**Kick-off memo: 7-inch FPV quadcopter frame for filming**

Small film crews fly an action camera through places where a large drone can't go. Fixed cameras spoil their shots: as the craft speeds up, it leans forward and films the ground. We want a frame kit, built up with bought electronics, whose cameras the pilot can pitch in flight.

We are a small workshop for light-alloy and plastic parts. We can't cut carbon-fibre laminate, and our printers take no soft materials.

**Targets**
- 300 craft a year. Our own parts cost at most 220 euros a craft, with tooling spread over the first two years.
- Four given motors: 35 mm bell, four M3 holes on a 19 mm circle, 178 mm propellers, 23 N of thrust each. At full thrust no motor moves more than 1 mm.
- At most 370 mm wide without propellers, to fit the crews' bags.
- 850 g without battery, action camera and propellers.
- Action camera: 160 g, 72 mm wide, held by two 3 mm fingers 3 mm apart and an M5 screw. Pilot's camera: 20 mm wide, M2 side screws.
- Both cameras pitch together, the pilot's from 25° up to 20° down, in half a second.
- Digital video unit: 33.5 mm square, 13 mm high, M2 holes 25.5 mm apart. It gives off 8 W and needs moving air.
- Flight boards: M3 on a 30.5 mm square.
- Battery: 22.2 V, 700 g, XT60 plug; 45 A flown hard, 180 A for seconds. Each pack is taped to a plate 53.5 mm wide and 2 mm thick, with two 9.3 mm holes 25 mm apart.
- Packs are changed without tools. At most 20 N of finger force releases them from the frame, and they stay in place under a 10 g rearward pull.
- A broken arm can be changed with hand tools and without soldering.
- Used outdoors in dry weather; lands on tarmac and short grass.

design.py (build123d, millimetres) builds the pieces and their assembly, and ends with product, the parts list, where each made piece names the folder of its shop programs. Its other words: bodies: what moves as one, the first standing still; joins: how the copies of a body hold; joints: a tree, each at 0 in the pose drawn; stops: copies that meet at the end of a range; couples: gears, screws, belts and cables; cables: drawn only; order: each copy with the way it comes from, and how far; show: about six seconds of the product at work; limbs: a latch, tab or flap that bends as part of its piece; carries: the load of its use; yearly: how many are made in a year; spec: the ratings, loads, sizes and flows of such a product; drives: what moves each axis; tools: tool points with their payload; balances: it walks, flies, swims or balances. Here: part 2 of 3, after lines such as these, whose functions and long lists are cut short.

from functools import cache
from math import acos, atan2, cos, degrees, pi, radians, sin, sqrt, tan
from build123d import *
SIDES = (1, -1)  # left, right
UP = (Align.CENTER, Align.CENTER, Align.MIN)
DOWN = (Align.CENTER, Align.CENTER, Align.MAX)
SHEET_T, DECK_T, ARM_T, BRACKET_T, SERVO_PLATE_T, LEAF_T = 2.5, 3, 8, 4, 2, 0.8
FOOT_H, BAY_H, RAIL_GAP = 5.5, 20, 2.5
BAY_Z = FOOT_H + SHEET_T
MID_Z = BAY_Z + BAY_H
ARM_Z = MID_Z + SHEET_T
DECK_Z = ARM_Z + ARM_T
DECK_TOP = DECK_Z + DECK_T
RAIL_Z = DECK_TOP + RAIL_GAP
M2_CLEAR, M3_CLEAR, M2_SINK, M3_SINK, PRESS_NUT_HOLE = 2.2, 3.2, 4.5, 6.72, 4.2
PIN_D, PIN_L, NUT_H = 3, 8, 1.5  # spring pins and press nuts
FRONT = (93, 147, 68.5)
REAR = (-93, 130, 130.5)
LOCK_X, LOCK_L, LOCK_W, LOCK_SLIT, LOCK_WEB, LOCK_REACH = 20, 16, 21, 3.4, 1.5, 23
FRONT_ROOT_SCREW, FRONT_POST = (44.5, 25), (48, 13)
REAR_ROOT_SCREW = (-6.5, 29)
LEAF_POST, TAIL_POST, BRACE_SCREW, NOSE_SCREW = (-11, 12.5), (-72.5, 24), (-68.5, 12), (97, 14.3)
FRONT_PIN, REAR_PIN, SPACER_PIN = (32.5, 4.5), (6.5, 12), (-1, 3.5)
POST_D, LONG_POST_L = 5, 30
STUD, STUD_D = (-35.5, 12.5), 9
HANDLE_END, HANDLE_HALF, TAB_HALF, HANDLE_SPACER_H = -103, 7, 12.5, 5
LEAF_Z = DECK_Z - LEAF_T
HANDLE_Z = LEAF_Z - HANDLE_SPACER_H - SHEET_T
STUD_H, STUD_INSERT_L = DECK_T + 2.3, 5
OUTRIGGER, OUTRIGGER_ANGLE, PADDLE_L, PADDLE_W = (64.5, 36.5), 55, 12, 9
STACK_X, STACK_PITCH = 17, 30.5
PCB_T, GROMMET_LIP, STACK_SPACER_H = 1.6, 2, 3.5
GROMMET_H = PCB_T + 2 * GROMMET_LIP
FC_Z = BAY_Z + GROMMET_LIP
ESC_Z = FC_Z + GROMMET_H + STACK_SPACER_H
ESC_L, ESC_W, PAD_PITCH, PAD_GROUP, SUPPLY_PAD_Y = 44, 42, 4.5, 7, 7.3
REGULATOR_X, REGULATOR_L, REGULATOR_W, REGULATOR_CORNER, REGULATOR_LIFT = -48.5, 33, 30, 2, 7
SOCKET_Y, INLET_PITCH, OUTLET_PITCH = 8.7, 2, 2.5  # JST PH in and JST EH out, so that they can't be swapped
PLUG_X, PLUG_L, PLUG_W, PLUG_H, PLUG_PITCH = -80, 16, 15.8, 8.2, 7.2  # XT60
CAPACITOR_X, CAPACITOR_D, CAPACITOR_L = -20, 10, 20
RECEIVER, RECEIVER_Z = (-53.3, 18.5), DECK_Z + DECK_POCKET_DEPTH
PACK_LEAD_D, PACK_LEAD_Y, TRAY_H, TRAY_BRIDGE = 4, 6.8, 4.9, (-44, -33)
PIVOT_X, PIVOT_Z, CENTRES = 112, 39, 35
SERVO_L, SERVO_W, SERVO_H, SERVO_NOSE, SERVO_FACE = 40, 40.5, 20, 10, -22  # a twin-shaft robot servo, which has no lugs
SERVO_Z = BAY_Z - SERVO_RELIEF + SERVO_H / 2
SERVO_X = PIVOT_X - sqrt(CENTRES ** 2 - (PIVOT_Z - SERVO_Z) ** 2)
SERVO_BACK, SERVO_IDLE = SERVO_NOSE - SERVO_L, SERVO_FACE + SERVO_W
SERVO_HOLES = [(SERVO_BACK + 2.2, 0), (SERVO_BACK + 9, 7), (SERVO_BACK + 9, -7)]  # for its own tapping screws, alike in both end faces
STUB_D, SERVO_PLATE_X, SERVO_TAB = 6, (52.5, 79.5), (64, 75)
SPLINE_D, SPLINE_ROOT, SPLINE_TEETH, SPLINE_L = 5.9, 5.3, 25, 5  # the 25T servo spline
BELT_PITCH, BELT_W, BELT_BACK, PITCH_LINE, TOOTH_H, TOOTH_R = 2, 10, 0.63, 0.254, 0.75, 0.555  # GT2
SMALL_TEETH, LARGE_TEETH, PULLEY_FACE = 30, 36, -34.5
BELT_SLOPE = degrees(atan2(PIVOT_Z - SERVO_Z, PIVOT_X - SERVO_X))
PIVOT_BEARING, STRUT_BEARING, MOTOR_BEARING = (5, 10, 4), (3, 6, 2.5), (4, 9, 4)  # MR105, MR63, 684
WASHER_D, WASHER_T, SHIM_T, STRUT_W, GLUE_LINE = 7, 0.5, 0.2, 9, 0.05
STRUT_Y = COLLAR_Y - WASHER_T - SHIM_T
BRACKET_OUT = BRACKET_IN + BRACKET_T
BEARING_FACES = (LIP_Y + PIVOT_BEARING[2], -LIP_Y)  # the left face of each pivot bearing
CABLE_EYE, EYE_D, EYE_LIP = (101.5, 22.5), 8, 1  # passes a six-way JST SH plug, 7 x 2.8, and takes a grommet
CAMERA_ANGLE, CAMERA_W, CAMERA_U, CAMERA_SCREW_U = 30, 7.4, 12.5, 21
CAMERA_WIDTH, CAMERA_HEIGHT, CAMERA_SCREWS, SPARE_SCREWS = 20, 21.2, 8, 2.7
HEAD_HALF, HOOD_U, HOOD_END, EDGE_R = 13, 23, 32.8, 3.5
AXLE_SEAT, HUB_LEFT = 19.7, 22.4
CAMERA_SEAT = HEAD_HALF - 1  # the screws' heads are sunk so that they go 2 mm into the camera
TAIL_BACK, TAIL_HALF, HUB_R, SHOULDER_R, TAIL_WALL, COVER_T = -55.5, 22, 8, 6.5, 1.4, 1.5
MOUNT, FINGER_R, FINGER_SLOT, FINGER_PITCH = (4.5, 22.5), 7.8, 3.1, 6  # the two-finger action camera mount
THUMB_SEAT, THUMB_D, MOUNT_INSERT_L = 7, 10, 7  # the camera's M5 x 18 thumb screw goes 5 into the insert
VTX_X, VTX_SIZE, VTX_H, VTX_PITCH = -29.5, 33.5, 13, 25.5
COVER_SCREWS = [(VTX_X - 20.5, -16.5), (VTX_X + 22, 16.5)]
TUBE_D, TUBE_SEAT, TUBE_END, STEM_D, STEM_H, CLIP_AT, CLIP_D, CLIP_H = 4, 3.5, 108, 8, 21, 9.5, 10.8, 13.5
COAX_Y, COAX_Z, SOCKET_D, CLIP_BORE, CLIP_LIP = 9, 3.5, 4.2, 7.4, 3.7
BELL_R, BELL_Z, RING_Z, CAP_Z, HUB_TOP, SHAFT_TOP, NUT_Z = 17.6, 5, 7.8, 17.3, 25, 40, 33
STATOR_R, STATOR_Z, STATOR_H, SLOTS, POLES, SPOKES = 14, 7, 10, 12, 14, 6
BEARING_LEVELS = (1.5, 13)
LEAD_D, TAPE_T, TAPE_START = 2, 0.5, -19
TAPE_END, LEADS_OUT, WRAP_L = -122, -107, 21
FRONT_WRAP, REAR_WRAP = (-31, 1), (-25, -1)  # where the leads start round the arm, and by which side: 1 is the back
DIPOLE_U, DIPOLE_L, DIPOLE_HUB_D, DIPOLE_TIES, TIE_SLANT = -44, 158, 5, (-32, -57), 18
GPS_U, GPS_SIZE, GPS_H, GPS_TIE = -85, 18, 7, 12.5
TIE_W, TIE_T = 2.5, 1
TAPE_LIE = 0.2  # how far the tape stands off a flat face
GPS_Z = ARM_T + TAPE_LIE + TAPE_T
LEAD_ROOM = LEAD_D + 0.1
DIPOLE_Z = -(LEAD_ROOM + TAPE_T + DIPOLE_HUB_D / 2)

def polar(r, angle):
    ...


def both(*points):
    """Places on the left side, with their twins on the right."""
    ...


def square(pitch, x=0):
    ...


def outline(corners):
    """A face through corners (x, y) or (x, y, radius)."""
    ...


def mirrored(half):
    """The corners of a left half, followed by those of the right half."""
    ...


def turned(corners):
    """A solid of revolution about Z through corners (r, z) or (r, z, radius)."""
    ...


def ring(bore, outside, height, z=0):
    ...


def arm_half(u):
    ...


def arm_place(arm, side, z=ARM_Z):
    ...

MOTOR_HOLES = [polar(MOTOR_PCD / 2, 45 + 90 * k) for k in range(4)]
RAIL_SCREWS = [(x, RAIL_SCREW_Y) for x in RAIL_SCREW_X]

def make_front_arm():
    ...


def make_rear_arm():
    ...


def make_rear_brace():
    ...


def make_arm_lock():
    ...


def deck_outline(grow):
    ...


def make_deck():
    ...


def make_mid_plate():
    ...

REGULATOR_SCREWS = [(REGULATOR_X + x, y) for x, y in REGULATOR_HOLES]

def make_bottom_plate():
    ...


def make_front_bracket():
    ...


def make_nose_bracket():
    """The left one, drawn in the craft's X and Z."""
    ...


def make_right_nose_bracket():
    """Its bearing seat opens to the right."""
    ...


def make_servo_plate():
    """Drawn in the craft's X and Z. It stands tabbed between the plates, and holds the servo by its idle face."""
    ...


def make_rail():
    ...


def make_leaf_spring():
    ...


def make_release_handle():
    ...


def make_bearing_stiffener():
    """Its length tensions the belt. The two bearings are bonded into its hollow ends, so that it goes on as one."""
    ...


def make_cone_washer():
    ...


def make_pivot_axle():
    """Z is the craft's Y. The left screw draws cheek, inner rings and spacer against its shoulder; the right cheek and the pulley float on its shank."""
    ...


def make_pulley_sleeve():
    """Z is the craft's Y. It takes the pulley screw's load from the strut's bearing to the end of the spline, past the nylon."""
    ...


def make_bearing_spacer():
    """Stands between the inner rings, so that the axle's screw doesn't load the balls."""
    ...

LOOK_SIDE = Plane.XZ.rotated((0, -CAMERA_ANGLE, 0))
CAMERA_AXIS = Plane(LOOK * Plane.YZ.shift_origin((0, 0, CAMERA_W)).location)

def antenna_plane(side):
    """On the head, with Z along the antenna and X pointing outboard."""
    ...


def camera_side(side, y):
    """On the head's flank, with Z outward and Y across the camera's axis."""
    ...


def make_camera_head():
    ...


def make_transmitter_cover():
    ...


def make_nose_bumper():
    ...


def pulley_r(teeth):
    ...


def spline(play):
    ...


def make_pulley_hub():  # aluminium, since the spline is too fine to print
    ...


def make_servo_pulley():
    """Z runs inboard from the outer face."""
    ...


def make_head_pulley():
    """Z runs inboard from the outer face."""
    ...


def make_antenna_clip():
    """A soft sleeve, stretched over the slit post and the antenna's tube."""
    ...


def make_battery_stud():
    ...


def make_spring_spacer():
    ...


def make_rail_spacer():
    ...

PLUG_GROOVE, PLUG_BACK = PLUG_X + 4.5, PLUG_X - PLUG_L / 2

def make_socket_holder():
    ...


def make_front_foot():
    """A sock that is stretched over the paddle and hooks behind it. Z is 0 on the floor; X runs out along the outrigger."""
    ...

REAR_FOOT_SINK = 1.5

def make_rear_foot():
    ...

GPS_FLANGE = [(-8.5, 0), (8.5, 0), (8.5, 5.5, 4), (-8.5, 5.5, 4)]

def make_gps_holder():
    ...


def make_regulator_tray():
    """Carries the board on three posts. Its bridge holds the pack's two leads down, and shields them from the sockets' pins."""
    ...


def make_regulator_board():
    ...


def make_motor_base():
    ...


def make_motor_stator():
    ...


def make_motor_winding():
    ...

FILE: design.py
@cache
def make_motor_lead_sleeve():
    with BuildPart() as sleeve:
        with BuildSketch(Plane.YZ.offset(TAPE_START)):
            with Locations((0, 1.5)):
                RectangleRounded(7.4, 3, 1.4)
        extrude(amount=-TAPE_START - 6)
        add(make_motor_base(), mode=Mode.SUBTRACT)
        with BuildSketch(Plane.YZ.offset(-11)):
            with Locations((0, 1.5)):
                SlotOverall(6.4, 2.2)
        extrude(amount=TAPE_START, mode=Mode.SUBTRACT)
    return sleeve.part


@cache
def make_motor_cap():
    rim = CAP_Z + 2.5
    with BuildPart() as cap:
        add(turned([(2, 17), (2.8, 17), (2.8, 17.6), (4.5, 18.2), (4.5, 19.4), (15.3, 19.4), (15.3, CAP_Z), (BELL_R, CAP_Z), (BELL_R, 18), (BELL_R - 0.3, 18.2),
                    (BELL_R - 0.3, 18.6), (BELL_R, 18.8), (BELL_R, rim - 0.5), (BELL_R - 0.5, rim), (BELL_R - 0.8, rim), (13.8, 21.5), (6, 22.3), (6, 22.9), (7, 23.1),
                    (7, 23.7), (4.9, HUB_TOP), (2.5, HUB_TOP), (2.5, 19), (2, 19)]))
        with BuildSketch() as gaps:
            Circle(BELL_R)
            Circle(5.8, mode=Mode.SUBTRACT)
            with PolarLocations(0, SPOKES):
                add(outline(mirrored([(BELL_R + 1, 3.1), (4, 1.2)])), mode=Mode.SUBTRACT)
        extrude(gaps.sketch.moved(Location((0, 0, rim))), 2.9, mode=Mode.SUBTRACT)
        with BuildSketch(Plane.XY.offset(CAP_Z)):
            add(gaps.sketch)
            Circle(15.3, mode=Mode.INTERSECT)
        extrude(amount=2.5, mode=Mode.SUBTRACT)
        with BuildSketch(Plane.XY.offset(rim + 0.6)):  # a channel along each spoke
            with PolarLocations(0, SPOKES):
                add(outline(mirrored([(BELL_R, 2.35), (7.6, 1.05, 0.8)])))
        extrude(amount=2, mode=Mode.SUBTRACT)
    return cap.part


@cache
def make_motor_lower_ring():
    grooves = [c for z in (5.9, 6.8) for c in ((BELL_R, z - 0.15), (BELL_R - 0.25, z), (BELL_R, z + 0.15))]
    return turned([(16.2, BELL_Z), (BELL_R - 0.4, BELL_Z), (BELL_R, BELL_Z + 0.4), *grooves, (BELL_R, RING_Z), (16.2, RING_Z)])


@cache
def make_motor_magnets():
    with BuildPart() as magnets:
        with BuildSketch(Plane.XY.offset(STATOR_Z)):
            Circle(16.2)
            Circle(STATOR_R + 0.25, mode=Mode.SUBTRACT)
            with PolarLocations(STATOR_R + 0.5, POLES):
                Rectangle(3, 1.2, mode=Mode.SUBTRACT)
        extrude(amount=STATOR_H)
    return magnets.part


@cache
def make_motor_shaft():
    low = BEARING_LEVELS[0]
    return turned([(1.25, low), (2, low), (2, 19), (2.5, 19), (2.5, SHAFT_TOP - 0.4), (2.1, SHAFT_TOP), (1.2, SHAFT_TOP), (1.2, 22), (0, 22), (0, low + 4), (1.25, low + 4)])


@cache
def make_motor_shaft_screw():
    under = BEARING_LEVELS[0] - WASHER_T
    with BuildPart() as screw:
        add(turned([(0, under - 1.4), (2.7, under - 1.4), (2.7, under), (1.25, under), (1.25, under + 4), (0, under + 4)]))
        with BuildSketch(Plane.XY.offset(under - 1.4)):
            RegularPolygon(0.75, 6, major_radius=False)
        extrude(amount=1, mode=Mode.SUBTRACT)
    return screw.part


@cache
def make_prop_nut():
    with BuildPart() as nut:
        add(turned([(0, 0), (5.6, 0), (5.6, 0.7), (4, 1.6), (3.9, 7.2, 0.9), (2.9, 7.2), (2.9, 6.8), (0, 6.8)]))
        with BuildSketch():
            RegularPolygon(4.01, 6, major_radius=False)
        extrude(amount=4.8)
        Hole(2.5)
    return nut.part


def bearing_rings(bore, outside, width):
    wall = 0.4 * (outside - bore)
    return ring(bore, bore + wall, width), ring(bore + wall + 0.1, outside, width)


# Bought: tilt drive

@cache
def make_servo_case():
    """About its output, in the craft's directions."""
    corners = [(x, z) for x in (SERVO_BACK + 2.2, SERVO_NOSE - 2.2) for z in (7.6, -7.6)]
    with BuildPart() as case:
        with BuildSketch(Plane.XZ):
            with Locations((SERVO_BACK + SERVO_L / 2, 0)):
                RectangleRounded(SERVO_L, SERVO_H, 1.5)
        extrude(amount=-SERVO_W)
        chamfer(case.edges().filter_by(Plane.XZ), 0.4)
        with BuildSketch(Plane.XZ.offset(-6), Plane.XZ.offset(7 - SERVO_W)):  # the seams of its three shells
            with Locations((SERVO_BACK + SERVO_L / 2, 0)):
                Rectangle(SERVO_L + 1, SERVO_H + 1)
                RectangleRounded(SERVO_L - 0.5, SERVO_H - 0.5, 1.25, mode=Mode.SUBTRACT)
        extrude(amount=0.3, mode=Mode.SUBTRACT)
        with Locations(Plane.XZ):
            Hole(3.5, 8)
            with Locations(*corners):
                Hole(2.7, 1.8)
        with Locations(*[Plane((x, y, z), z_dir=(0, way, 0)) for x, z in SERVO_HOLES for y, way in ((0, -1), (SERVO_W, 1))]):
            Hole(0.8, 5.5)
        with Locations(*[Plane((x, 1.8, z), z_dir=(0, -1, 0)) for x, z in corners]):  # the case screws
            Cylinder(1.7, 1.4, align=UP)
        with Locations(*[Plane((x, 0.4, z), z_dir=(0, -1, 0)) for x, z in corners]):
            Box(2.2, 0.5, 1.4, mode=Mode.SUBTRACT)
            Box(0.5, 2.2, 1.4, mode=Mode.SUBTRACT)
        with Locations(Plane((0, SERVO_W, 0), z_dir=(0, 1, 0))):  # the idle stub shaft
            Cylinder(STUB_D / 2, 3, align=UP)
    return case.part


@cache
def make_servo_output():
    """Z runs inboard from the case's face."""
    with BuildPart() as output:
        Cylinder(3.45, 7.9, align=UP)
        extrude(spline(0), -SPLINE_L)
        with Locations((0, 0, -SPLINE_L)):
            Cylinder(1.5, 6, align=UP, mode=Mode.SUBTRACT)
    return output.part


WRAP = degrees(acos((pulley_r(SMALL_TEETH) - pulley_r(LARGE_TEETH)) / CENTRES))


@cache
def make_belt():
    """X runs from the servo's axis to the pivot."""
    def loop(grow):
        small, large = pulley_r(SMALL_TEETH) + grow, pulley_r(LARGE_TEETH) + grow
        a, b = polar(small, WRAP), Vector(polar(large, WRAP)) + (CENTRES, 0)
        with BuildSketch() as face:
            with BuildLine():
                Line(a, b)
                ThreePointArc(b, (CENTRES + large, 0), (b.X, -b.Y))
                Line((b.X, -b.Y), (a[0], -a[1]))
                ThreePointArc((a[0], -a[1]), (-small, 0), a)
            make_face()
        return face.sketch
    x, y = polar(pulley_r(SMALL_TEETH) - TOOTH_H + TOOTH_R, WRAP)
    along = polar(BELT_PITCH, WRAP - 90)
    with BuildPart() as belt:
        with BuildSketch():
            add(loop(BELT_BACK))
            add(loop(0), mode=Mode.SUBTRACT)
            with Locations(*both(*[(x + k * along[0], y + k * along[1]) for k in range(2, 17)])):  # the teeth in mesh are left plain
                Circle(TOOTH_R)
        extrude(amount=BELT_W)
    return belt.part


# Bought: electronics

@cache
def make_flight_controller():
    with BuildPart() as board:
        with BuildSketch():
            RectangleRounded(37, 37, 3)
            with Locations(*square(STACK_PITCH)):
                Circle(2, mode=Mode.SUBTRACT)
        extrude(amount=PCB_T)
        for x, y, l, w, h in [(0, 0, 10, 10, 1.4), (-9, 4, 3, 2.5, 1), (-9, -4, 4, 4, 2), (8, 8, 6, 5, 1),  # processor, gyroscope, coil, memory
                              (0, -15, 9, 7, 3.2), (16.3, 0, 4.3, 16, 3), (-16.3, 0, 4.3, 14, 3), (0, 16.3, 10, 4.3, 3)]:  # USB-C and three sockets
            with Locations((x, y, PCB_T)):
                Box(l, w, h, align=UP)
    return board.part


ESC_PADS = [side * PAD_GROUP + k * PAD_PITCH for side in SIDES for k in (-1, 0, 1)]


@cache
def make_speed_controller():
    with BuildPart() as board:
        with BuildSketch():
            RectangleRounded(ESC_L, ESC_W, 3)
            with Locations(*square(STACK_PITCH)):
                Circle(2, mode=Mode.SUBTRACT)
        extrude(amount=PCB_T)
        with Locations((0, 0, PCB_T), (0, 0, -1)):  # 24 transistors
            with GridLocations(5.6, 0, 3, 1):
                with Locations(*both((0, 6.5), (0, 13))):
                    Box(5, 6, 1, align=UP)
        with Locations((0, 0, PCB_T)):  # four gate drivers
            with Locations(*both((13, 5), (-13, 5))):
                Box(5, 5, 0.9, align=UP)
        with Locations((ESC_L / 2 - 2.2, 0)):  # the flight controller's socket
            Box(4.3, 10, 3, align=DOWN)
    return board.part


@cache
def make_solder_pad():
    """Wraps the board's edge; Y points outward."""
    with BuildPart() as pad:
        with BuildSketch(Plane.YZ):
            add(outline([(-2.4, PCB_T), (0, PCB_T), (0, 0), (-2.4, 0), (-2.4, -0.2), (0.3, -0.2), (0.3, PCB_T + 0.6, 0.4), (-2.4, PCB_T + 0.6, 0.4)]))
        extrude(amount=1.7, both=True)
    return pad.part


@cache
def make_grommet():
    a, b = GROMMET_LIP, GROMMET_LIP + PCB_T
    return turned([(1.5, 0), (3, 0, 0.6), (3, a), (2, a), (2, b), (3, b), (3, GROMMET_H, 0.6), (1.5, GROMMET_H)])


@cache
def make_cable_grommet():
    r, lip = EYE_D / 2, EYE_D / 2 + EYE_LIP
    return turned([(2.5, -EYE_LIP), (lip, -EYE_LIP, 0.6), (lip, 0), (r, 0), (r, BRACKET_T), (lip, BRACKET_T), (lip, BRACKET_T + EYE_LIP, 0.6), (2.5, BRACKET_T + EYE_LIP)])


@cache
def make_capacitor():
    """Its leads are bent out to the undersides of the two supply pads."""
    reach, rise = STACK_X - ESC_L / 2 + 1 - CAPACITOR_X, ESC_Z - 0.2 - BAY_Z - CAPACITOR_D / 2
    with BuildPart() as capacitor:
        Cylinder(CAPACITOR_D / 2, CAPACITOR_L, rotation=(0, 90, 0))
        fillet(capacitor.edges().filter_by(GeomType.CIRCLE), 0.8)
        for side in SIDES:
            with BuildLine() as lead:
                FilletPolyline((CAPACITOR_L / 2 - 1, side * 2.5, 0), (CAPACITOR_L / 2 + 1.5, side * 2.5, 0), (reach, side * SUPPLY_PAD_Y, rise - 2), (reach, side * SUPPLY_PAD_Y, rise), radius=1.2)
            with BuildSketch(Plane(lead.line @ 0, z_dir=(1, 0, 0))):
                Circle(0.4)
            sweep(path=lead.line)
    return capacitor.part


@cache
def make_battery_plug():
    def key(inset):
        w, h = PLUG_W / 2 - inset, PLUG_H / 2 - inset
        return outline([(-w, -h), (w - 2.4, -h), (w, 2.4 - h), (w, h - 2.4), (w - 2.4, h), (-w, h)])
    with BuildPart() as plug:
        with BuildSketch(Plane.YZ):
            add(key(0))
        extrude(amount=PLUG_L / 2, both=True)
        with BuildSketch(Plane.YZ.offset(-PLUG_L / 2)):
            add(key(0.8))
        extrude(amount=8, mode=Mode.SUBTRACT)
        with Locations(*both((PLUG_GROOVE - PLUG_X, PLUG_W / 2))):
            Box(3, 1.7, PLUG_H, mode=Mode.SUBTRACT)
        with Locations(*both((2.5, PLUG_PITCH / 2))):
            Cylinder(1.75, PLUG_L + 3, rotation=(0, 90, 0))
    return plug.part


@cache
def make_receiver():
    with BuildPart() as receiver:
        Box(18, 11, 1.6, align=DOWN)
        with Locations((0, 0, -1.6)):
            Box(8, 8, 1.5, align=DOWN)
        with Locations((7, 2, -1.6)):  # its socket, in reach from the open left side
            Box(4, 6, 2.9, align=DOWN)
        with Locations(*[(-6.5, side * 3, -1.6) for side in SIDES]):
            Cylinder(1.2, 1.5, align=DOWN)
    return receiver.part


@cache
def make_video_transmitter():
    with BuildPart() as unit:
        with BuildSketch():
            RectangleRounded(VTX_SIZE, VTX_SIZE, 3)
        extrude(amount=VTX_H)
        chamfer(unit.faces().sort_by(Axis.Z)[-1].edges(), 1.2)
        with Locations((0, 0, VTX_H)):
            with GridLocations(0, 3, 1, 7):  # it is fitted with its fins along the air's way
                Box(VTX_SIZE, 1.5, 1, align=DOWN, mode=Mode.SUBTRACT)
        with Locations(*square(VTX_PITCH)):
            Cylinder(1, 4, align=UP, mode=Mode.SUBTRACT)
    return unit.part


LENS_Z, LENS_R = 23.3, 7


@cache
def make_camera():
    """Z runs along its axis from its back."""
    with BuildPart() as camera:
        with BuildSketch() as body:
            RectangleRounded(CAMERA_WIDTH, CAMERA_HEIGHT, 2.2)
        extrude(amount=LENS_Z - 3)
        with BuildSketch(Plane.XY.offset(LENS_Z - 3)):
            add(body.sketch)
        with BuildSketch(Plane.XY.offset(LENS_Z)):
            RectangleRounded(CAMERA_WIDTH - 1.4, CAMERA_HEIGHT - 1.6, 6.5)
        loft()
        with Locations((0, 0, LENS_Z)):
            Cylinder(LENS_R + 0.7, 0.4, align=UP)
            Cylinder(LENS_R, 2, mode=Mode.SUBTRACT)
        for side in SIDES:
            with Locations(Plane((side * CAMERA_WIDTH / 2, 0, CAMERA_SCREW_U - CAMERA_U), (0, 0, 1), (side, 0, 0))):
                with Locations(*both((0, CAMERA_SCREWS))):
                    Hole(1, 2.6)
    return camera.part


@cache
def make_camera_lens():
    with BuildPart() as lens:
        with BuildSketch(Plane.XZ):
            with BuildLine():
                Polyline((0, LENS_Z + 1.2), (0, LENS_Z - 1), (LENS_R, LENS_Z - 1), (LENS_R, LENS_Z))
                TangentArc((0, LENS_Z + 1.2), (LENS_R, LENS_Z), tangent=(1, 0))
            make_face()
        revolve(axis=Axis.Z)
    return lens.part


@cache
def make_antenna_cap():
    return turned([(0, 4), (TUBE_D / 2, 4), (TUBE_D / 2, 0), (2.8, 0), (2.8, 1.6), (8.1, 3.2, 2.6), (8.1, 18.2, 3), (0, 18.6)])


@cache
def make_dipole():
    """Y runs along the wire, X along the arm."""
    r, end = DIPOLE_HUB_D / 2, DIPOLE_L / 2
    half = [(r, 0), (r, 9), (2, 18), (0.8, 18), (0.8, end - 11.5), (1.7, end - 11.5), (1.7, end, 1.5), (0, end)]
    with BuildPart() as dipole:
        add(turned([(c[0], -c[1], *c[2:]) for c in reversed(half[1:])] + half[1:]), rotation=(90, 0, 0))
        with Locations((-2.5, 0)):
            Box(22, 4, DIPOLE_HUB_D)
    return dipole.part


@cache
def make_gps():
    with BuildPart() as gps:
        with BuildSketch():
            RectangleRounded(GPS_SIZE, GPS_SIZE, 1)
        extrude(amount=GPS_H)
        with Locations((-1, 0, GPS_H)):  # the patch's feed pin
            Cone(1.5, 0.8, 0.5, align=UP)
    return gps.part


# Bought: tape and ties

def taped(u, top, front, back, below, grow):
    """The section of an arm with room on each face for the leads that lie there."""
    def flank(way, room):
        h, upper, lower = arm_half(u) + grow, 0.85 * min(top, room, LEAD_ROOM), 0.85 * min(below, room, LEAD_ROOM)
        wide = h + max(room - LEAD_ROOM, 0)  # where the arm itself widens
        half = [(3.3, -below - grow), (wide + lower, -grow - lower), (h + room, 1), (h + room, ARM_T - 1), (wide + upper, ARM_T + grow + upper), (3.3, ARM_T + top + grow)]
        return [(way * v, z) for v, z in half][::way]
    return flank(1, back) + flank(-1, front)


def make_tape(arm, side, rows, inside):
    """Cloth tape wound over rows (u, then the room on top, in front, behind and below), round the pieces inside."""
    with BuildPart() as tape:
        for grow, mode in ((TAPE_T, Mode.ADD), (0, Mode.SUBTRACT)):
            for row in rows:
                with BuildSketch(Plane.YZ.offset(row[0])):
                    add(outline([(*c, 1.2 * grow) for c in taped(*row, grow)]))
            loft(ruled=True, mode=mode)
        add(inside, mode=Mode.SUBTRACT)
        with Locations((LEADS_OUT, 0, 0)):  # the leads leave between the last turns
            Box(20, 8, 4, align=(Align.MAX, Align.CENTER, Align.MAX), mode=Mode.SUBTRACT)
        extrude(arm_place(arm, 1, 0).inverse() * deck_outline(0.3), 20, both=True, mode=Mode.SUBTRACT)  # it ends at the deck's edge
        if side < 0:
            mirror(about=Plane.XZ, mode=Mode.REPLACE)
    return tape.part


@cache
def make_front_tape(side):
    start, flat, lead = FRONT_WRAP[0], TAPE_LIE, LEAD_ROOM
    rows = [(TAPE_START, 3, 3.2, 3.2, flat), (TAPE_START - 4, 2.5, 1, 1, flat), (start, lead, flat, flat, flat), (start - WRAP_L / 3, lead, flat, lead, flat),
            (start - 2 * WRAP_L / 3, flat, flat, lead, lead), (start - WRAP_L, flat, flat, flat, lead), (TAPE_END, flat, flat, flat, lead)]
    return make_tape(FRONT, side, rows, [make_front_arm()])


@cache
def make_rear_tape(side):
    start, flat, lead = REAR_WRAP[0], TAPE_LIE, LEAD_ROOM
    rows = [(TAPE_START, 3, 3.2, 3.2, flat), (TAPE_START - 4, 2.5, 1, 1, flat), (start, lead, flat, flat, flat), (start - WRAP_L / 3, lead, lead, flat, flat), (start - WRAP_L / 2, flat, lead, 2.6, lead),
            (start - WRAP_L, flat, flat, 11.8, lead), (-55, flat, flat, flat, lead), (TAPE_END, flat, flat, flat, lead)]
    return make_tape(REAR, side, rows, [make_rear_arm(), make_rear_brace().moved(arm_place(REAR, 1, 0).inverse())])


def make_tie(corners, slant=0):
    """A cable tie round corners across the arm, with its head underneath."""
    stretch = 1 / cos(radians(slant))
    low = min(c[1] for c in corners)
    with BuildPart() as tie:
        with BuildSketch(Plane((-TIE_W / 2, 0, ARM_T / 2), (0, 1, 0), (cos(radians(slant)), 0, -sin(radians(slant))))):
            inside = outline([(v, (z - ARM_T / 2) * stretch, *r) for v, z, *r in corners])
            add(inside)
            offset(amount=TIE_T)
            with Locations((0, (low - ARM_T / 2) * stretch)):
                Rectangle(4.4, 2.2, align=(Align.CENTER, Align.MAX))
            add(inside, mode=Mode.SUBTRACT)
        extrude(amount=TIE_W, dir=(1, 0, 0))
    return tie.part


@cache
def make_dipole_tie(outer):
    """The outer tie also goes over the leads, where they turn round the arm."""
    h, low, room = arm_half(DIPOLE_TIES[not outer]) + TAPE_T + TAPE_LIE + 0.1, DIPOLE_Z - DIPOLE_HUB_D / 2, 1.9 * outer
    top = ARM_T + TAPE_T + TAPE_LIE + room
    return make_tie([(-2, low), (2, low), (h + room, -0.8 - room), (h + room, top, 0.8 + room), (-h - room, top, 0.8 + room), (-h - room, -0.8 - room)], TIE_SLANT if outer else -TIE_SLANT)


@cache
def make_gps_tie():
    h, low = arm_half(GPS_U - GPS_TIE) + TAPE_T + TAPE_LIE, -(LEAD_ROOM + TAPE_T)
    return make_tie([(-3.5, low), (3.5, low), (h, -0.7), *[(c[0], c[1] + GPS_Z, *c[2:]) for c in GPS_FLANGE[1:] + GPS_FLANGE[:1]], (-h, -0.7)])


# Bought: fasteners

@cache
def make_screw(head, d, length):
    profile = {"countersunk": [(d / 2, -0.62 * d), (1.12 * d, 0), (0, 0)],
               "cap": [(d / 2, 0), (0.85 * d + 0.2, 0), (0.85 * d + 0.2, d, 0.3), (0, d)],
               "button": [(d / 2, 0), (0.95 * d, 0), (0.95 * d, 0.25), (0.72 * d, 0.44 * d, 0.6 * d), (0.4 * d, 0.55 * d), (0, 0.55 * d)]}[head]
    with BuildPart() as screw:
        add(turned([(0, -length), (0.4 * d, -length), (d / 2, 0.1 * d - length), *profile]))
        with BuildSketch(Plane.XY.offset(profile[-1][1])):
            RegularPolygon(d * (5 / 12 if head == "cap" else 1 / 3), 6, major_radius=False)
        extrude(amount=-0.37 * d, mode=Mode.SUBTRACT)
    return screw.part


@cache
def make_motor_screw():
    """The origin is under its captive washer, which keeps the tip 1.1 below the motor's winding."""
    with BuildPart() as screw:
        with Locations((0, 0, WASHER_T)):
            add(make_screw("cap", 3, 12))
        Cylinder(WASHER_D / 2, WASHER_T, align=UP)
    return screw.part


@cache
def make_tapping_screw():
    with BuildPart() as screw:
        add(turned([(0, -6.5), (0.2, -6.5), (1.1, -4.75), (1.1, 0), (2.1, 0), (2.1, 1.05), (1.4, 1.83), (0, 1.83)]))
        with Locations((0, 0, 1.83)):
            Box(2.2, 0.5, 2, mode=Mode.SUBTRACT)
            Box(0.5, 2.2, 2, mode=Mode.SUBTRACT)
    return screw.part


@cache
def make_spring_pin():
    r = PIN_D / 2
    return turned([(0.9, 0), (r - 0.2, 0), (r, 0.6), (r, PIN_L - 0.6), (r - 0.2, PIN_L), (0.9, PIN_L)])


@cache
def make_nut(d, flats, height, collar=0):
    with BuildPart() as nut:
        with BuildSketch():
            RegularPolygon(flats / 2, 6, major_radius=False)
        extrude(amount=height)
        if collar:
            Cylinder(flats / 2 - 0.2, height + collar, align=UP)
        Hole(d / 2)
    return nut.part


@cache
def make_press_nut():
    return turned([(1.5, -0.9), (PRESS_NUT_HOLE / 2, -0.9), (PRESS_NUT_HOLE / 2, 0), (3.15, 0), (3.15, NUT_H), (1.5, NUT_H)])


# Places

def at(point, z, turn=(0, 0, 0)):
    return Location((point[0], point[1], z), turn)


def under(point, z):
    """Upside down: a screw that goes in from below, or a nut that hangs there."""
    return at(point, z, (180, 0, 0))


def flipped(side, z, thickness):
    """A left piece as it is, or turned over for the right side."""
    return at((0, 0), z) if side > 0 else under((0, 0), z + thickness)


def inboard(axis, y):
    """On a pulley's axis, with Z pointing in from the right."""
    return Location((axis[0], y, axis[1]), (-90, 0, 0))


def outboard(axis, y):
    return Location((axis[0], y, axis[1]), (90, 0, 0))


SERVO, PIVOT = (SERVO_X, SERVO_Z), (PIVOT_X, PIVOT_Z)
HEAD = Location((PIVOT_X, 0, PIVOT_Z))
ROTORS = {"front left": (FRONT, 1, 30), "front right": (FRONT, -1, 0), "rear left": (REAR, 1, 4), "rear right": (REAR, -1, 27)}  # arm, side, angle of the bell
STATORS = [arm_place(arm, side, DECK_Z) for arm, side, _ in ROTORS.values()]
BELLS = [at((arm[0], side * arm[1]), DECK_Z, (0, 0, angle)) for arm, side, angle in ROTORS.values()]
STACK = square(STACK_PITCH, STACK_X)
PULLEY_SCREW_Y = STRUT_Y - STRUT_BEARING[2] - SHIM_T - WASHER_T
REGULATOR_Z = BAY_Z + REGULATOR_LIFT
GPS_PLACE = arm_place(FRONT, 1) * Location((GPS_U, 0, 0))

if __name__ == "__main__":
    pivot_inner, pivot_outer = bearing_rings(*PIVOT_BEARING)
    strut_inner, strut_outer = bearing_rings(*STRUT_BEARING)
    motor_inner, motor_outer = bearing_rings(*MOTOR_BEARING)
    rotor_ring, shaft_washer = ring(32.4, 2 * BELL_R, CAP_Z - RING_Z, RING_Z), ring(2.6, 5.6, WASHER_T, BEARING_LEVELS[0] - WASHER_T)
    short_post, long_post = ring(3, POST_D, BAY_H), ring(3, POST_D, LONG_POST_L)
    stack_spacer = ring(M3_CLEAR, 5.5, STACK_SPACER_H)
    washer, shim, post_shim = ring(M3_CLEAR, WASHER_D, WASHER_T), ring(3, 4, SHIM_T), ring(3, 6, WASHER_T)
    handle_spacer = ring(M3_CLEAR, 7, HANDLE_SPACER_H)
    m2_insert, m3_insert, m5_insert = ring(2, 3, 4, -4), ring(3, 4, STUD_INSERT_L, -STUD_INSERT_L), ring(5, 6, MOUNT_INSERT_L, -MOUNT_INSERT_L)
    antenna_tube = ring(1.6, TUBE_D, TUBE_END + 4 - TUBE_SEAT)
    assembly = Compound(children=[
        at((0, 0), FOOT_H) * make_bottom_plate(),  # Bottom plate-1
        at((0, 0), MID_Z) * make_mid_plate(),  # Mid plate-1
        at((0, 0), DECK_Z) * make_deck(),  # Deck-1
        *[flipped(side, ARM_Z, ARM_T) * arm_place(FRONT, 1, 0) * make_front_arm() for side in SIDES],  # Front arm
        *[flipped(side, ARM_Z, ARM_T) * arm_place(REAR, 1, 0) * make_rear_arm() for side in SIDES],  # Rear arm
        at((0, 0), ARM_Z) * make_rear_brace(),  # Rear brace-1
        at((LOCK_X, 0), ARM_Z) * make_arm_lock(),  # Arm lock-1
        at((LOCK_X, 0), ARM_Z) * make_cone_washer(),  # Cone washer-1
        at((LOCK_X, 0), DECK_TOP) * make_screw("countersunk", 3, 12),  # Arm lock screw, thread lock-1
        *[at(p, DECK_TOP) * make_screw("countersunk", 3, 16) for p in both(FRONT_ROOT_SCREW, REAR_ROOT_SCREW)],  # Root screw
        *[at(p, DECK_TOP) * make_screw("countersunk", 3, 14) for p in both(BRACE_SCREW)],  # Brace screw
        *[at(p, DECK_TOP) * make_screw("countersunk", 3, 20) for p in both(FRONT_POST, LEAF_POST)],  # Post screw
        *[at(p, DECK_TOP) * make_screw("countersunk", 3, 8) for p in both(TAIL_POST)],  # Tail screw
        *[under(p, FOOT_H) * make_screw("button", 3, 10) for p in both(FRONT_POST, LEAF_POST)],  # Bottom screw
        *[under(p, REAR_FOOT_SINK) * make_screw("countersunk", 3, 12) for p in both(TAIL_POST)],  # Foot screw
        *[at(p, ARM_Z) * make_screw("countersunk", 3, 28) for p in both(NOSE_SCREW)],  # Nose screw
        *[under(p, MID_Z) * make_press_nut() for p in both(FRONT_ROOT_SCREW, REAR_ROOT_SCREW)],  # Press nut
        *[under(p, ARM_Z) * make_press_nut() for p in both(BRACE_SCREW)],  # Press nut
        *[under(p, DECK_Z) * make_press_nut() for p in both(*RAIL_SCREWS)],  # Press nut
        *[under(p, FOOT_H - DECK_T + NUT_H) * make_press_nut() for p in both(NOSE_SCREW)],  # Press nut
        *[at(p, MID_Z) * make_spring_pin() for p in both(FRONT_PIN, REAR_PIN, SPACER_PIN)],  # Spring pin
        *[at(p, BAY_Z) * short_post for p in both(FRONT_POST, LEAF_POST)],  # Short standoff
        *[at(p, BAY_Z) * post_shim for p in both(TAIL_POST)],  # Standoff shim
        *[at(p, BAY_Z + WASHER_T) * long_post for p in both(TAIL_POST)],  # Long standoff
        *[flipped(side, DECK_TOP, RAIL_GAP) * make_rail_spacer() for side in SIDES],  # Rail spacer
        *[flipped(side, RAIL_Z, SHEET_T) * make_rail() for side in SIDES],  # Rail
        *[at(p, RAIL_Z + SHEET_T) * make_screw("button", 3, 10) for p in both(*RAIL_SCREWS)],  # Rail screw
        at((0, 0), LEAF_Z) * make_leaf_spring(),  # Leaf spring-1
        at((0, 0), ARM_Z) * make_spring_spacer(),  # Spring spacer-1
        at((0, 0), HANDLE_Z) * make_release_handle(),  # Release handle-1
        *[at(p, HANDLE_Z + SHEET_T) * handle_spacer for p in both(STUD)],  # Handle spacer
        *[at(p, DECK_Z) * make_battery_stud() for p in both(STUD)],  # Battery stud
        *[at(p, DECK_Z + STUD_INSERT_L) * m3_insert for p in both(STUD)],  # Stud insert
        *[under(p, HANDLE_Z) * make_screw("button", 3, 12) for p in both(STUD)],  # Stud screw
        *[at((OUTRIGGER[0], side * OUTRIGGER[1]), 0, (0, 0, side * OUTRIGGER_ANGLE)) * make_front_foot() for side in SIDES],  # Front foot
        *[at(p, 0) * make_rear_foot() for p in both(TAIL_POST)],  # Rear foot
        at((0, 0), FOOT_H - DECK_T) * make_front_bracket(),  # Front bracket-1
        outboard((0, 0), BRACKET_OUT) * make_nose_bracket(),  # Nose bracket-1
        outboard((0, 0), -BRACKET_OUT) * make_right_nose_bracket(),  # Right nose bracket-1
        outboard(CABLE_EYE, BRACKET_OUT) * make_cable_grommet(),  # Cable grommet-1

        Location() * make_nose_bumper(),  # Nose bumper-1
        *[outboard(PIVOT, y) * pivot_outer for y in BEARING_FACES],  # Pivot bearing outer ring
        *[outboard(PIVOT, y) * pivot_inner for y in BEARING_FACES],  # Pivot bearing inner ring
        Location((SERVO_X, SERVO_FACE, SERVO_Z)) * make_servo_case(),  # Servo case-1
        inboard(SERVO, SERVO_FACE) * make_servo_output(),  # Servo output-1
        outboard((0, 0), SERVO_IDLE + SERVO_PLATE_T) * make_servo_plate(),  # Servo plate-1
        *[inboard((SERVO_X + x, SERVO_Z + z), SERVO_IDLE + SERVO_PLATE_T) * make_tapping_screw() for x, z in SERVO_HOLES],  # Servo screw
        inboard(SERVO, PULLEY_FACE) * make_servo_pulley(),  # Servo pulley-1
        inboard(SERVO, SERVO_FACE - SPLINE_L) * make_pulley_hub(),  # Pulley hub-1
        inboard(SERVO, 0) * make_pulley_sleeve(),  # Pulley sleeve-1
        inboard(PIVOT, PULLEY_FACE) * make_head_pulley(),  # Head pulley-1
        outboard(SERVO, PULLEY_FACE + BELT_W) * Rot(0, 0, BELT_SLOPE) * make_belt(),  # Belt-1
        outboard(SERVO, STRUT_Y) * Rot(0, 0, BELT_SLOPE) * Pos(CENTRES / 2, 0) * make_bearing_stiffener(),  # Bearing stiffener-1
        *[outboard(axis, STRUT_Y) * strut_outer for axis in (SERVO, PIVOT)],  # Strut bearing outer ring
        *[outboard(axis, STRUT_Y) * strut_inner for axis in (SERVO, PIVOT)],  # Strut bearing inner ring
        *[outboard(axis, PULLEY_SCREW_Y + WASHER_T) * washer for axis in (SERVO, PIVOT)],  # Pulley washer
        *[outboard(axis, STRUT_Y - STRUT_BEARING[2]) * shim for axis in (SERVO, PIVOT)],  # Bearing shim
        outboard(SERVO, PULLEY_SCREW_Y) * make_screw("cap", 3, 16),  # Servo pulley screw, thread lock-1
        outboard(PIVOT, PULLEY_SCREW_Y) * make_screw("cap", 3, 10),  # Head pulley screw, thread lock-1
        inboard(PIVOT, 0) * make_pivot_axle(),  # Pivot axle-1
        outboard(PIVOT, 0) * make_bearing_spacer(),  # Bearing spacer-1
        inboard(PIVOT, AXLE_SEAT) * washer,  # Axle washer-1
        inboard(PIVOT, AXLE_SEAT + WASHER_T) * make_screw("button", 3, 10),  # Axle screw, thread lock-1
        HEAD * make_camera_head(),  # Camera head-1
        HEAD * Pos(0, 0, -HUB_R) * make_transmitter_cover(),  # Transmitter cover-1
        HEAD * Pos(VTX_X, 0, COVER_T - HUB_R) * make_video_transmitter(),  # Video transmitter-1
        *[HEAD * under(p, -HUB_R) * make_screw("countersunk", 2, 4) for p in square(VTX_PITCH, VTX_X)],  # Transmitter screw
        *[HEAD * under(p, COVER_T - HUB_R) * m2_insert for p in COVER_SCREWS],  # Cover insert
        *[HEAD * under(p, -HUB_R) * make_screw("countersunk", 2, 6) for p in COVER_SCREWS],  # Cover screw
        HEAD * CAMERA_AXIS.offset(CAMERA_U).location * make_camera(),  # Camera-1
        HEAD * CAMERA_AXIS.offset(CAMERA_U).location * make_camera_lens(),  # Camera lens-1
        *[HEAD * camera_side(side, CAMERA_SEAT).location * Pos(p) * make_screw("countersunk", 2, 4) for side in SIDES for p in both((0, CAMERA_SCREWS))],  # Camera screw
        HEAD * LOOK_SIDE.offset(HEAD_HALF).location * Pos(MOUNT) * m5_insert,  # Mount insert-1
        *[HEAD * antenna_plane(side).offset(TUBE_SEAT).location * antenna_tube for side in SIDES],  # Antenna tube
        *[HEAD * antenna_plane(side).offset(TUBE_END).location * make_antenna_cap() for side in SIDES],  # Antenna cap
        *[HEAD * antenna_plane(side).offset(CLIP_AT).location * make_antenna_clip() for side in SIDES],  # Antenna clip
        *[place * make_motor_base() for place in STATORS],  # Motor base
        *[place * make_motor_stator() for place in STATORS],  # Motor stator
        *[place * make_motor_winding() for place in STATORS],  # Motor winding
        *[place * make_motor_lead_sleeve() for place in STATORS],  # Motor lead sleeve
        *[place * Pos(0, 0, z) * motor_outer for place in STATORS for z in BEARING_LEVELS],  # Motor bearing outer ring
        *[place * Pos(0, 0, z) * motor_inner for place in BELLS for z in BEARING_LEVELS],  # Motor bearing inner ring
        *[place * make_motor_cap() for place in BELLS],  # Motor rotor cap
        *[place * rotor_ring for place in BELLS],  # Motor rotor ring
        *[place * make_motor_lower_ring() for place in BELLS],  # Motor lower ring
        *[place * make_motor_magnets() for place in BELLS],  # Motor magnets
        *[place * make_motor_shaft() for place in BELLS],  # Motor shaft
        *[place * shaft_washer for place in BELLS],  # Motor shaft washer
        *[place * make_motor_shaft_screw() for place in BELLS],  # Motor shaft screw
        *[place * Pos(0, 0, NUT_Z) * make_prop_nut() for place in BELLS],  # Prop lock nut
        *[place * under(p, -ARM_T) * make_motor_screw() for place in STATORS for p in MOTOR_HOLES],  # Motor screw, thread lock
        at((STACK_X, 0), FC_Z) * make_flight_controller(),  # Flight controller-1
        *[at(p, BAY_Z) * make_grommet() for p in STACK],  # Flight controller grommet
        *[at(p, BAY_Z + GROMMET_H) * stack_spacer for p in STACK],  # Stack spacer
        at((STACK_X, 0), ESC_Z) * make_speed_controller(),  # Speed controller-1
        *[at(p, ESC_Z - GROMMET_LIP) * make_grommet() for p in STACK],  # Speed controller grommet
        *[at((STACK_X + x, side * ESC_W / 2), ESC_Z, (0, 0, 90 - side * 90)) * make_solder_pad() for side in SIDES for x in ESC_PADS],  # Solder pad
        *[at(p, ESC_Z, (0, 0, 90)) * make_solder_pad() for p in both((STACK_X - ESC_L / 2, SUPPLY_PAD_Y))],  # Solder pad
        *[under(p, FOOT_H) * make_screw("button", 3, 22) for p in STACK],  # Stack screw
        *[at(p, ESC_Z + PCB_T + GROMMET_LIP) * make_nut(3, 5.5, 2.4, 1.6) for p in STACK],  # Stack nut
        at((CAPACITOR_X, 0), BAY_Z + CAPACITOR_D / 2) * make_capacitor(),  # Capacitor-1
        at((REGULATOR_X, 0), REGULATOR_Z) * make_regulator_board(),  # Regulator board-1
        at((0, 0), BAY_Z) * make_regulator_tray(),  # Regulator tray-1
        *[at(p, REGULATOR_Z + PCB_T) * make_screw("cap", 2, 14) for p in REGULATOR_SCREWS],  # Board screw
        *[under(p, FOOT_H) * make_nut(2, 4, 1.6, 0.6) for p in REGULATOR_SCREWS],  # Board nut
        at((PLUG_X, 0), BAY_Z + PLUG_H / 2) * make_battery_plug(),  # Battery plug-1
        at((0, 0), BAY_Z) * make_socket_holder(),  # Socket holder-1
        at(RECEIVER, RECEIVER_Z) * make_receiver(),  # Receiver-1
        arm_place(FRONT, 1) * make_front_tape(1),  # Front left tape-1
        arm_place(FRONT, -1) * make_front_tape(-1),  # Front right tape-1
        arm_place(REAR, 1) * make_rear_tape(1),  # Rear left tape-1
        arm_place(REAR, -1) * make_rear_tape(-1),  # Rear right tape-1
        *[arm_place(REAR, side) * Pos(DIPOLE_U, 0, DIPOLE_Z) * make_dipole() for side in SIDES],  # Dipole
        *[arm_place(REAR, side) * Pos(DIPOLE_TIES[0], 0) * make_dipole_tie(True) for side in SIDES],  # Outer dipole tie
        *[arm_place(REAR, side) * Pos(DIPOLE_TIES[1], 0) * make_dipole_tie(False) for side in SIDES],  # Inner dipole tie
        GPS_PLACE * Pos(0, 0, GPS_Z) * make_gps_holder(),  # GPS holder-1
        GPS_PLACE * Pos(0, 0, GPS_Z + 1.5) * make_gps(),  # GPS receiver-1
        *[GPS_PLACE * Pos(side * GPS_TIE, 0) * make_gps_tie() for side in SIDES],  # GPS tie
    ])


# Wiring

def cable(d, finish, points, bodies="frame"):
    """A lead through points; bodies names the one that carries them, or one for each."""
    spots = [Vector(p) for p in points]
    ways = [(spots[min(k + 1, len(spots) - 1)] - spots[max(k - 1, 0)]).normalized() for k in range(len(spots))]
    names = [bodies] * len(spots) if isinstance(bodies, str) else bodies
    return {"d": d, "finish": finish, "through": [[n, [round(v, 2) for v in p], [round(v, 2) for v in w]] for n, p, w in zip(names, spots, ways)]}


def placed(place, points, side=1):
    return [(p.X, side * p.Y, p.Z) for p in ((place * Pos(point)).position for point in points)]


def sided(points, side):
    return [(x, side * y, z) for x, y, z in points]


def round_arm(u, run):
    """A lead's centre, run millimetres round the arm from the middle of its top."""
    h, r = arm_half(u), LEAD_D / 2 + 0.05
    bend = pi * r / 2
    if run < h + bend:
        across, up = polar(r, 90 - 90 * max(run - h, 0) / bend)
        return u, min(run, h) + across, ARM_T + up
    run -= h + bend
    if run < ARM_T + bend:
        across, up = polar(r, -90 * max(run - ARM_T, 0) / bend)
        return u, h + across, ARM_T - min(run, ARM_T) + up
    return u, h - (run - ARM_T - bend), -r


def motor_lead(arm, side, k):
    (start, way), pitch = FRONT_WRAP if arm is FRONT else REAR_WRAP, LEAD_D + 0.05
    whole = 2 * arm_half(start - WRAP_L) + ARM_T + pi * (LEAD_D / 2 + 0.05)
    along = [(-11, k * pitch, ARM_T + 1.5), (TAPE_START + 2, k * pitch, ARM_T + 1.5)]
    turn = [round_arm(start + 2 - (WRAP_L + 2) * step / 12, way * k * pitch + whole * (1 - cos(pi * step / 12)) / 2) for step in range(13)]
    along += [(u, way * v, z) for u, v, z in turn]
    along += [(u, -k * pitch, -1.1) for u in (start - WRAP_L - 4, LEADS_OUT + 4, LEADS_OUT)] + [(LEADS_OUT - 10, -k * pitch, -4.5)]
    pad = STACK_X + (PAD_GROUP if arm is FRONT else -PAD_GROUP) + k * PAD_PITCH
    sag = [(pad + 13, 31 - k * 1.2, 20.5), (pad + 4, 27 - k * 0.6, 19.5)] if arm is FRONT else [(pad - 14, 34.5 + k * 1.2, 20.5), (pad - 4.5, 27.5 + k * 0.6, 19.5)]
    return cable(LEAD_D, "#3a3a3e rubber", placed(arm_place(arm, 1), along, side) + sided(sag + [(pad, ESC_W / 2 + 0.3, ESC_Z + PCB_T / 2)], side))


ESC_BACK, REGULATOR_FRONT, SOCKET_Z = STACK_X - ESC_L / 2, REGULATOR_X + REGULATOR_L / 2, REGULATOR_Z + PCB_T + 2.2
FC_SOCKET_Z, ESC_TOP = FC_Z + PCB_T + 1.5, ESC_Z + PCB_T
PLUS, MINUS, SIGNAL = "red rubber", "black rubber", "white rubber"

# Rails: battery 22.2 V (6S), 16 A in hover, 45 A flown hard, 180 A in bursts, from the XT60 plug by two 12 AWG leads
#   (60 A lasting, 180 A for seconds) to the speed controller and its capacitor;
#   7.4 V 3 A from the regulator board to the servo; 9 V 2 A from the flight controller to the video unit;
#   5 V 2 A from the flight controller to the receiver and the satellite receiver.
# Each motor: one 60 A channel of the speed controller, three 18 AWG leads in the propeller's wash (4 A in hover, 45 A in
#   bursts), no sensor. Servo: one timer output of the flight controller, passed through the regulator board, three cores.
# Receiver: four cores. Video unit and satellite receiver: a sleeved lead of six cores each. Camera: the transmitter's own lead.
# The radio's disarm switch and the failsafe stop the motors; there is no stop button. As on all such craft the pack has no
#   fuse: the flight controller watches its voltage and current. The regulator board has a 2 A fuse of its own.
CABLES = [
    *[motor_lead(arm, side, k) for arm, side, _ in ROTORS.values() for k in (-1, 0, 1)],
    *[cable(PACK_LEAD_D, finish, sided([(PLUG_X + 12, PLUG_PITCH / 2, 12.1), (-58, 5, 11.1), *[(x, PACK_LEAD_Y, BAY_Z + PACK_LEAD_D / 2) for x in (-49, *TRAY_BRIDGE, -30)],
                                        (-23, 7.3, 12.6), (-15, 7.4, 18), (ESC_BACK - 0.3, SUPPLY_PAD_Y, ESC_TOP)], side))
      for side, finish in ((1, PLUS), (-1, MINUS))],
    cable(1.4, PLUS, [(ESC_BACK + 1, SUPPLY_PAD_Y, ESC_TOP + 0.6), (-11, 7.6, 24), (-20, 10, 22), (REGULATOR_FRONT, SOCKET_Y + INLET_PITCH, SOCKET_Z)]),
    cable(1.4, MINUS, [(ESC_BACK + 1, -SUPPLY_PAD_Y + 1, ESC_TOP + 0.6), (-10, -2, 23.5), (-20, 6, 22.5), (REGULATOR_FRONT, SOCKET_Y, SOCKET_Z)]),
    cable(1, SIGNAL, [(STACK_X - 18.5, 0, FC_SOCKET_Z), (-6.5, 0, 15.5), (-11, 1, 20), (-22, 4.3, 20.3), (REGULATOR_FRONT, SOCKET_Y - INLET_PITCH, SOCKET_Z)]),
    *[cable(1.2, finish, [(SERVO_X + SERVO_BACK, -18.5, 24.8 + 1.2 * k), (47, -18.7, 24.8 + 1.2 * k), (40, -13, 24.8 + 1.2 * k), (32, -7, 24.8 + 1.2 * k),
                          (4, -5.5, 24.8 + 1.2 * k), (-11, -6.5, 25.6 + 1.2 * k), (-23, -SOCKET_Y - 2 * k, 22), (REGULATOR_FRONT, -SOCKET_Y - OUTLET_PITCH * k, SOCKET_Z)])
      for k, finish in ((-1, SIGNAL), (0, PLUS), (1, MINUS))],
    cable(1, "white rubber", [(STACK_X + ESC_L / 2, -3, ESC_Z - 1.5), (42.5, -3, 17.5), (43, -3, 14.3), (40, -3, FC_SOCKET_Z), (STACK_X + 18.5, -3, FC_SOCKET_Z)]),  # eight cores, flat
    cable(1.8, "black rubber", [(STACK_X + 18.5, 6, FC_SOCKET_Z), (40.5, 10, 13.5), (43.5, 17.5, 15.5), (48.5, 21.3, 19.3), (55, 21.6, 21), (70, 21.6, 21.2), (84, 21.6, 22.5), (92, 21.3, 22.5),
                                (98.3, 18.6, 22.5), (101.2, 13.3, 22.5), (101.2, 6, 22.3), (99, 1.5, 18.8), (101, -2.5, 15.5), (105, -3, 20.5), (105.6, -2, 26), (105.3, -1, 32), (104, 0, 35.6),
                                (PIVOT_X + VTX_X + VTX_SIZE / 2, 0, 37)],
          ["frame"] * 16 + ["head"] * 2),  # the loop between the brackets pays out 9 mm as the head tilts
    cable(1.6, "black rubber", placed(HEAD, [(VTX_X + VTX_SIZE / 2, 3, 3), (-8.5, 3, 5.4), (-4, 3, 8.5), (2, 3, 10.2), (6.9, 3, 13)]), "head"),
    *[cable(1.4, "black rubber", placed(HEAD, [*placed(antenna_plane(1).location, [(0, 0, TUBE_SEAT), (4.4, 0, 2.8)]), (-45.5, 25.3, 4.4), (-51, 25, 3), (-56.8, 21, 3.5),
                                               (-58.7, 14.5, 3.8), (-56.5, COAX_Y + 0.8, COAX_Z), (VTX_X - VTX_SIZE / 2, COAX_Y - 1, COAX_Z)], side), "head") for side in SIDES],
    cable(1.6, "black rubber", placed(GPS_PLACE, [(-GPS_SIZE / 2, 0, GPS_Z + 3), (-17, 0, GPS_Z + 3), (-23, 7, 11), (-26, 11.3, 5.5), (-29, 11.5, -3)])
          + [(33, 36, 16), (21, 27, 13.5), (STACK_X, 18.5, FC_SOCKET_Z)]),
    *[cable(0.9, finish, [(x, y + k, z) for x, y, z in [(RECEIVER[0] + 9, RECEIVER[1] + 2, RECEIVER_Z - 3.2), (-41.5, 21.3, 36), (-38, 22, 32), (-34, 21, 24), (-28, 17, 14), (-21, 13, 9.8), (-15, 8, 9.8), (-9, 6.5, 11.5), (STACK_X - 18.5, 5, FC_SOCKET_Z)]])
      for k, finish in ((-1.5, SIGNAL), (-0.5, SIGNAL), (0.5, PLUS), (1.5, MINUS))],
    *[cable(1.2, "black rubber", placed(arm_place(REAR, 1), [(DIPOLE_U - 13.5, -1, DIPOLE_Z), (-72, -6, -3.2), (-90, -7.5, -2.8), (-101, -4, -5), (-108, 6, -5.5)], side) + way)
      for side, way in ((1, [(-42, 31, 28), (-54, 25, 32.5), (RECEIVER[0] - 6.5, RECEIVER[1] + 3, RECEIVER_Z - 3.1)]),
                        (-1, [(-42, -29, 28), (-53, -18, 34), (-58, -7, 36.5), (-59, 7, 36.3), (RECEIVER[0] - 6.5, RECEIVER[1] - 3, RECEIVER_Z - 3.1)]))],
]


# The product

def n(name, *numbers):
    """Copies of a piece, by their numbers."""
    return [f"{name}-{k}" for k in numbers]


def every(name, count):
    return n(name, *range(1, count + 1))


def made(name, material, finish, **more):
    return {name: {"folder": name.lower().replace(" ", "_"), "material": material, "finish": finish, **more}}


def bought(name, sold_as, finish, grams=None, **more):
    return {name: {"bought": sold_as, "finish": finish, **({"grams": grams} if grams else {}), **more}}


def thread(d, start, end, male=False):
    return {"male": male, "d": d, "pitch": {2: 0.4, 3: 0.5, 5: 0.8}[d], "from": list(start), "to": list(end)}


def put(copies, way=(0, 0, 1), travel=40):
    return {"put": [copies] if isinstance(copies, str) else copies, "from": [round(v, 3) for v in way], "travel": travel}


def group(name, *steps):
    return {"group": name, "steps": [{"put": steps[0]}, *steps[1:]]}


def motor_parts(k, turning):
    pair = (2 * k - 1, 2 * k)
    if turning:
        names = ["rotor cap", "rotor ring", "lower ring", "magnets", "shaft", "shaft washer", "shaft screw"]
        return [f"Motor {name}-{k}" for name in names] + n("Motor bearing inner ring", *pair)
    return [f"Motor {name}-{k}" for name in ("base", "stator", "winding", "lead sleeve")] + n("Motor bearing outer ring", *pair)


CARBON, CHARCOAL, GREY, BLACK, RED, ANODISED = "#434246 plastic", "#434246 anodised aluminium", "#b4b6bd plastic", "#1d1d20 plastic", "#d0303e paint", "#222226 paint"
MOTOR = "brushless outrunner motor 2810, 1400 KV, 22.2 V, 1000 W, 12N14P, sensorless"
SERVO_UNIT = "twin-shaft digital robot servo without lugs, 16 kg cm, 7.4 V, 180 degrees, metal gears, with potentiometer, 40 x 20 x 40.5"
FC_UNIT = "F7 flight controller 30.5 x 30.5, gyroscope, barometer, 5 V and 9 V outputs, with grommets"
ESC_UNIT = "4-in-1 speed controller 60 A, 6S, 30.5 x 30.5, current sensor, with grommets"
CAMERA_UNIT, ANTENNA_UNIT = "FPV camera 20 mm wide, 155 degrees", "5.8 GHz lollipop antenna on a 4 mm tube"
BELOW, LEFT, RIGHT = (0, 0, -1), (0, 1, 0), (0, -1, 0)
LENS_WAY = tuple(CAMERA_AXIS.z_dir)

PIECES = {}
for name in ("Bottom plate", "Mid plate", "Deck", "Front arm", "Rear arm", "Rear brace", "Release handle", "Front bracket", "Nose bracket", "Right nose bracket", "Servo plate"):
    PIECES |= made(name, "aluminium 7075-T6", CHARCOAL)
for name in ("Arm lock", "Rail", "Bearing stiffener"):
    PIECES |= made(name, "phenolic laminate", CARBON)
for name in ("Camera head", "Transmitter cover", "Nose bumper", "Servo pulley", "Head pulley", "Battery stud", "Spring spacer"):
    PIECES |= made(name, "PA12", GREY)
for name in ("Rail spacer", "Socket holder", "Rear foot", "GPS holder", "Regulator tray"):
    PIECES |= made(name, "PA12", BLACK)
# The press nuts are the hardened kind, which clinches in 7075.
# Every screw that ends in a standoff, press nut, insert or metal case takes thread lock; only those that turn or carry a motor or the lock say so
for name, size in {"Arm lock screw, thread lock": "ISO10642 M3x12", "Root screw": "ISO10642 M3x16", "Brace screw": "ISO10642 M3x14", "Post screw": "ISO10642 M3x20", "Tail screw": "ISO10642 M3x8",
                   "Bottom screw": "ISO7380 M3x10", "Foot screw": "ISO10642 M3x12", "Rail screw": "ISO7380 M3x10",
                   "Stud screw": "ISO7380 M3x12", "Axle screw, thread lock": "ISO7380 M3x10", "Axle washer": "ISO7089 M3", "Stack screw": "ISO7380 M3x22",
                   "Servo pulley screw, thread lock": "ISO4762 M3x16", "Head pulley screw, thread lock": "ISO4762 M3x10", "Servo screw": "TAPPING 2.2x6.5", "Board screw": "ISO4762 M2x14",
                   "Transmitter screw": "ISO10642 M2x4", "Cover screw": "ISO10642 M2x6", "Stack nut": "ISO10511 M3",
                   "Board nut": "ISO10511 M2", "Press nut": "CLINCH M3", "Pulley washer": "ISO7089 M3", "Stud insert": "INSERT M3x5", "Mount insert": "INSERT M5x7"}.items():
    PIECES |= bought(name, size, "nickel")
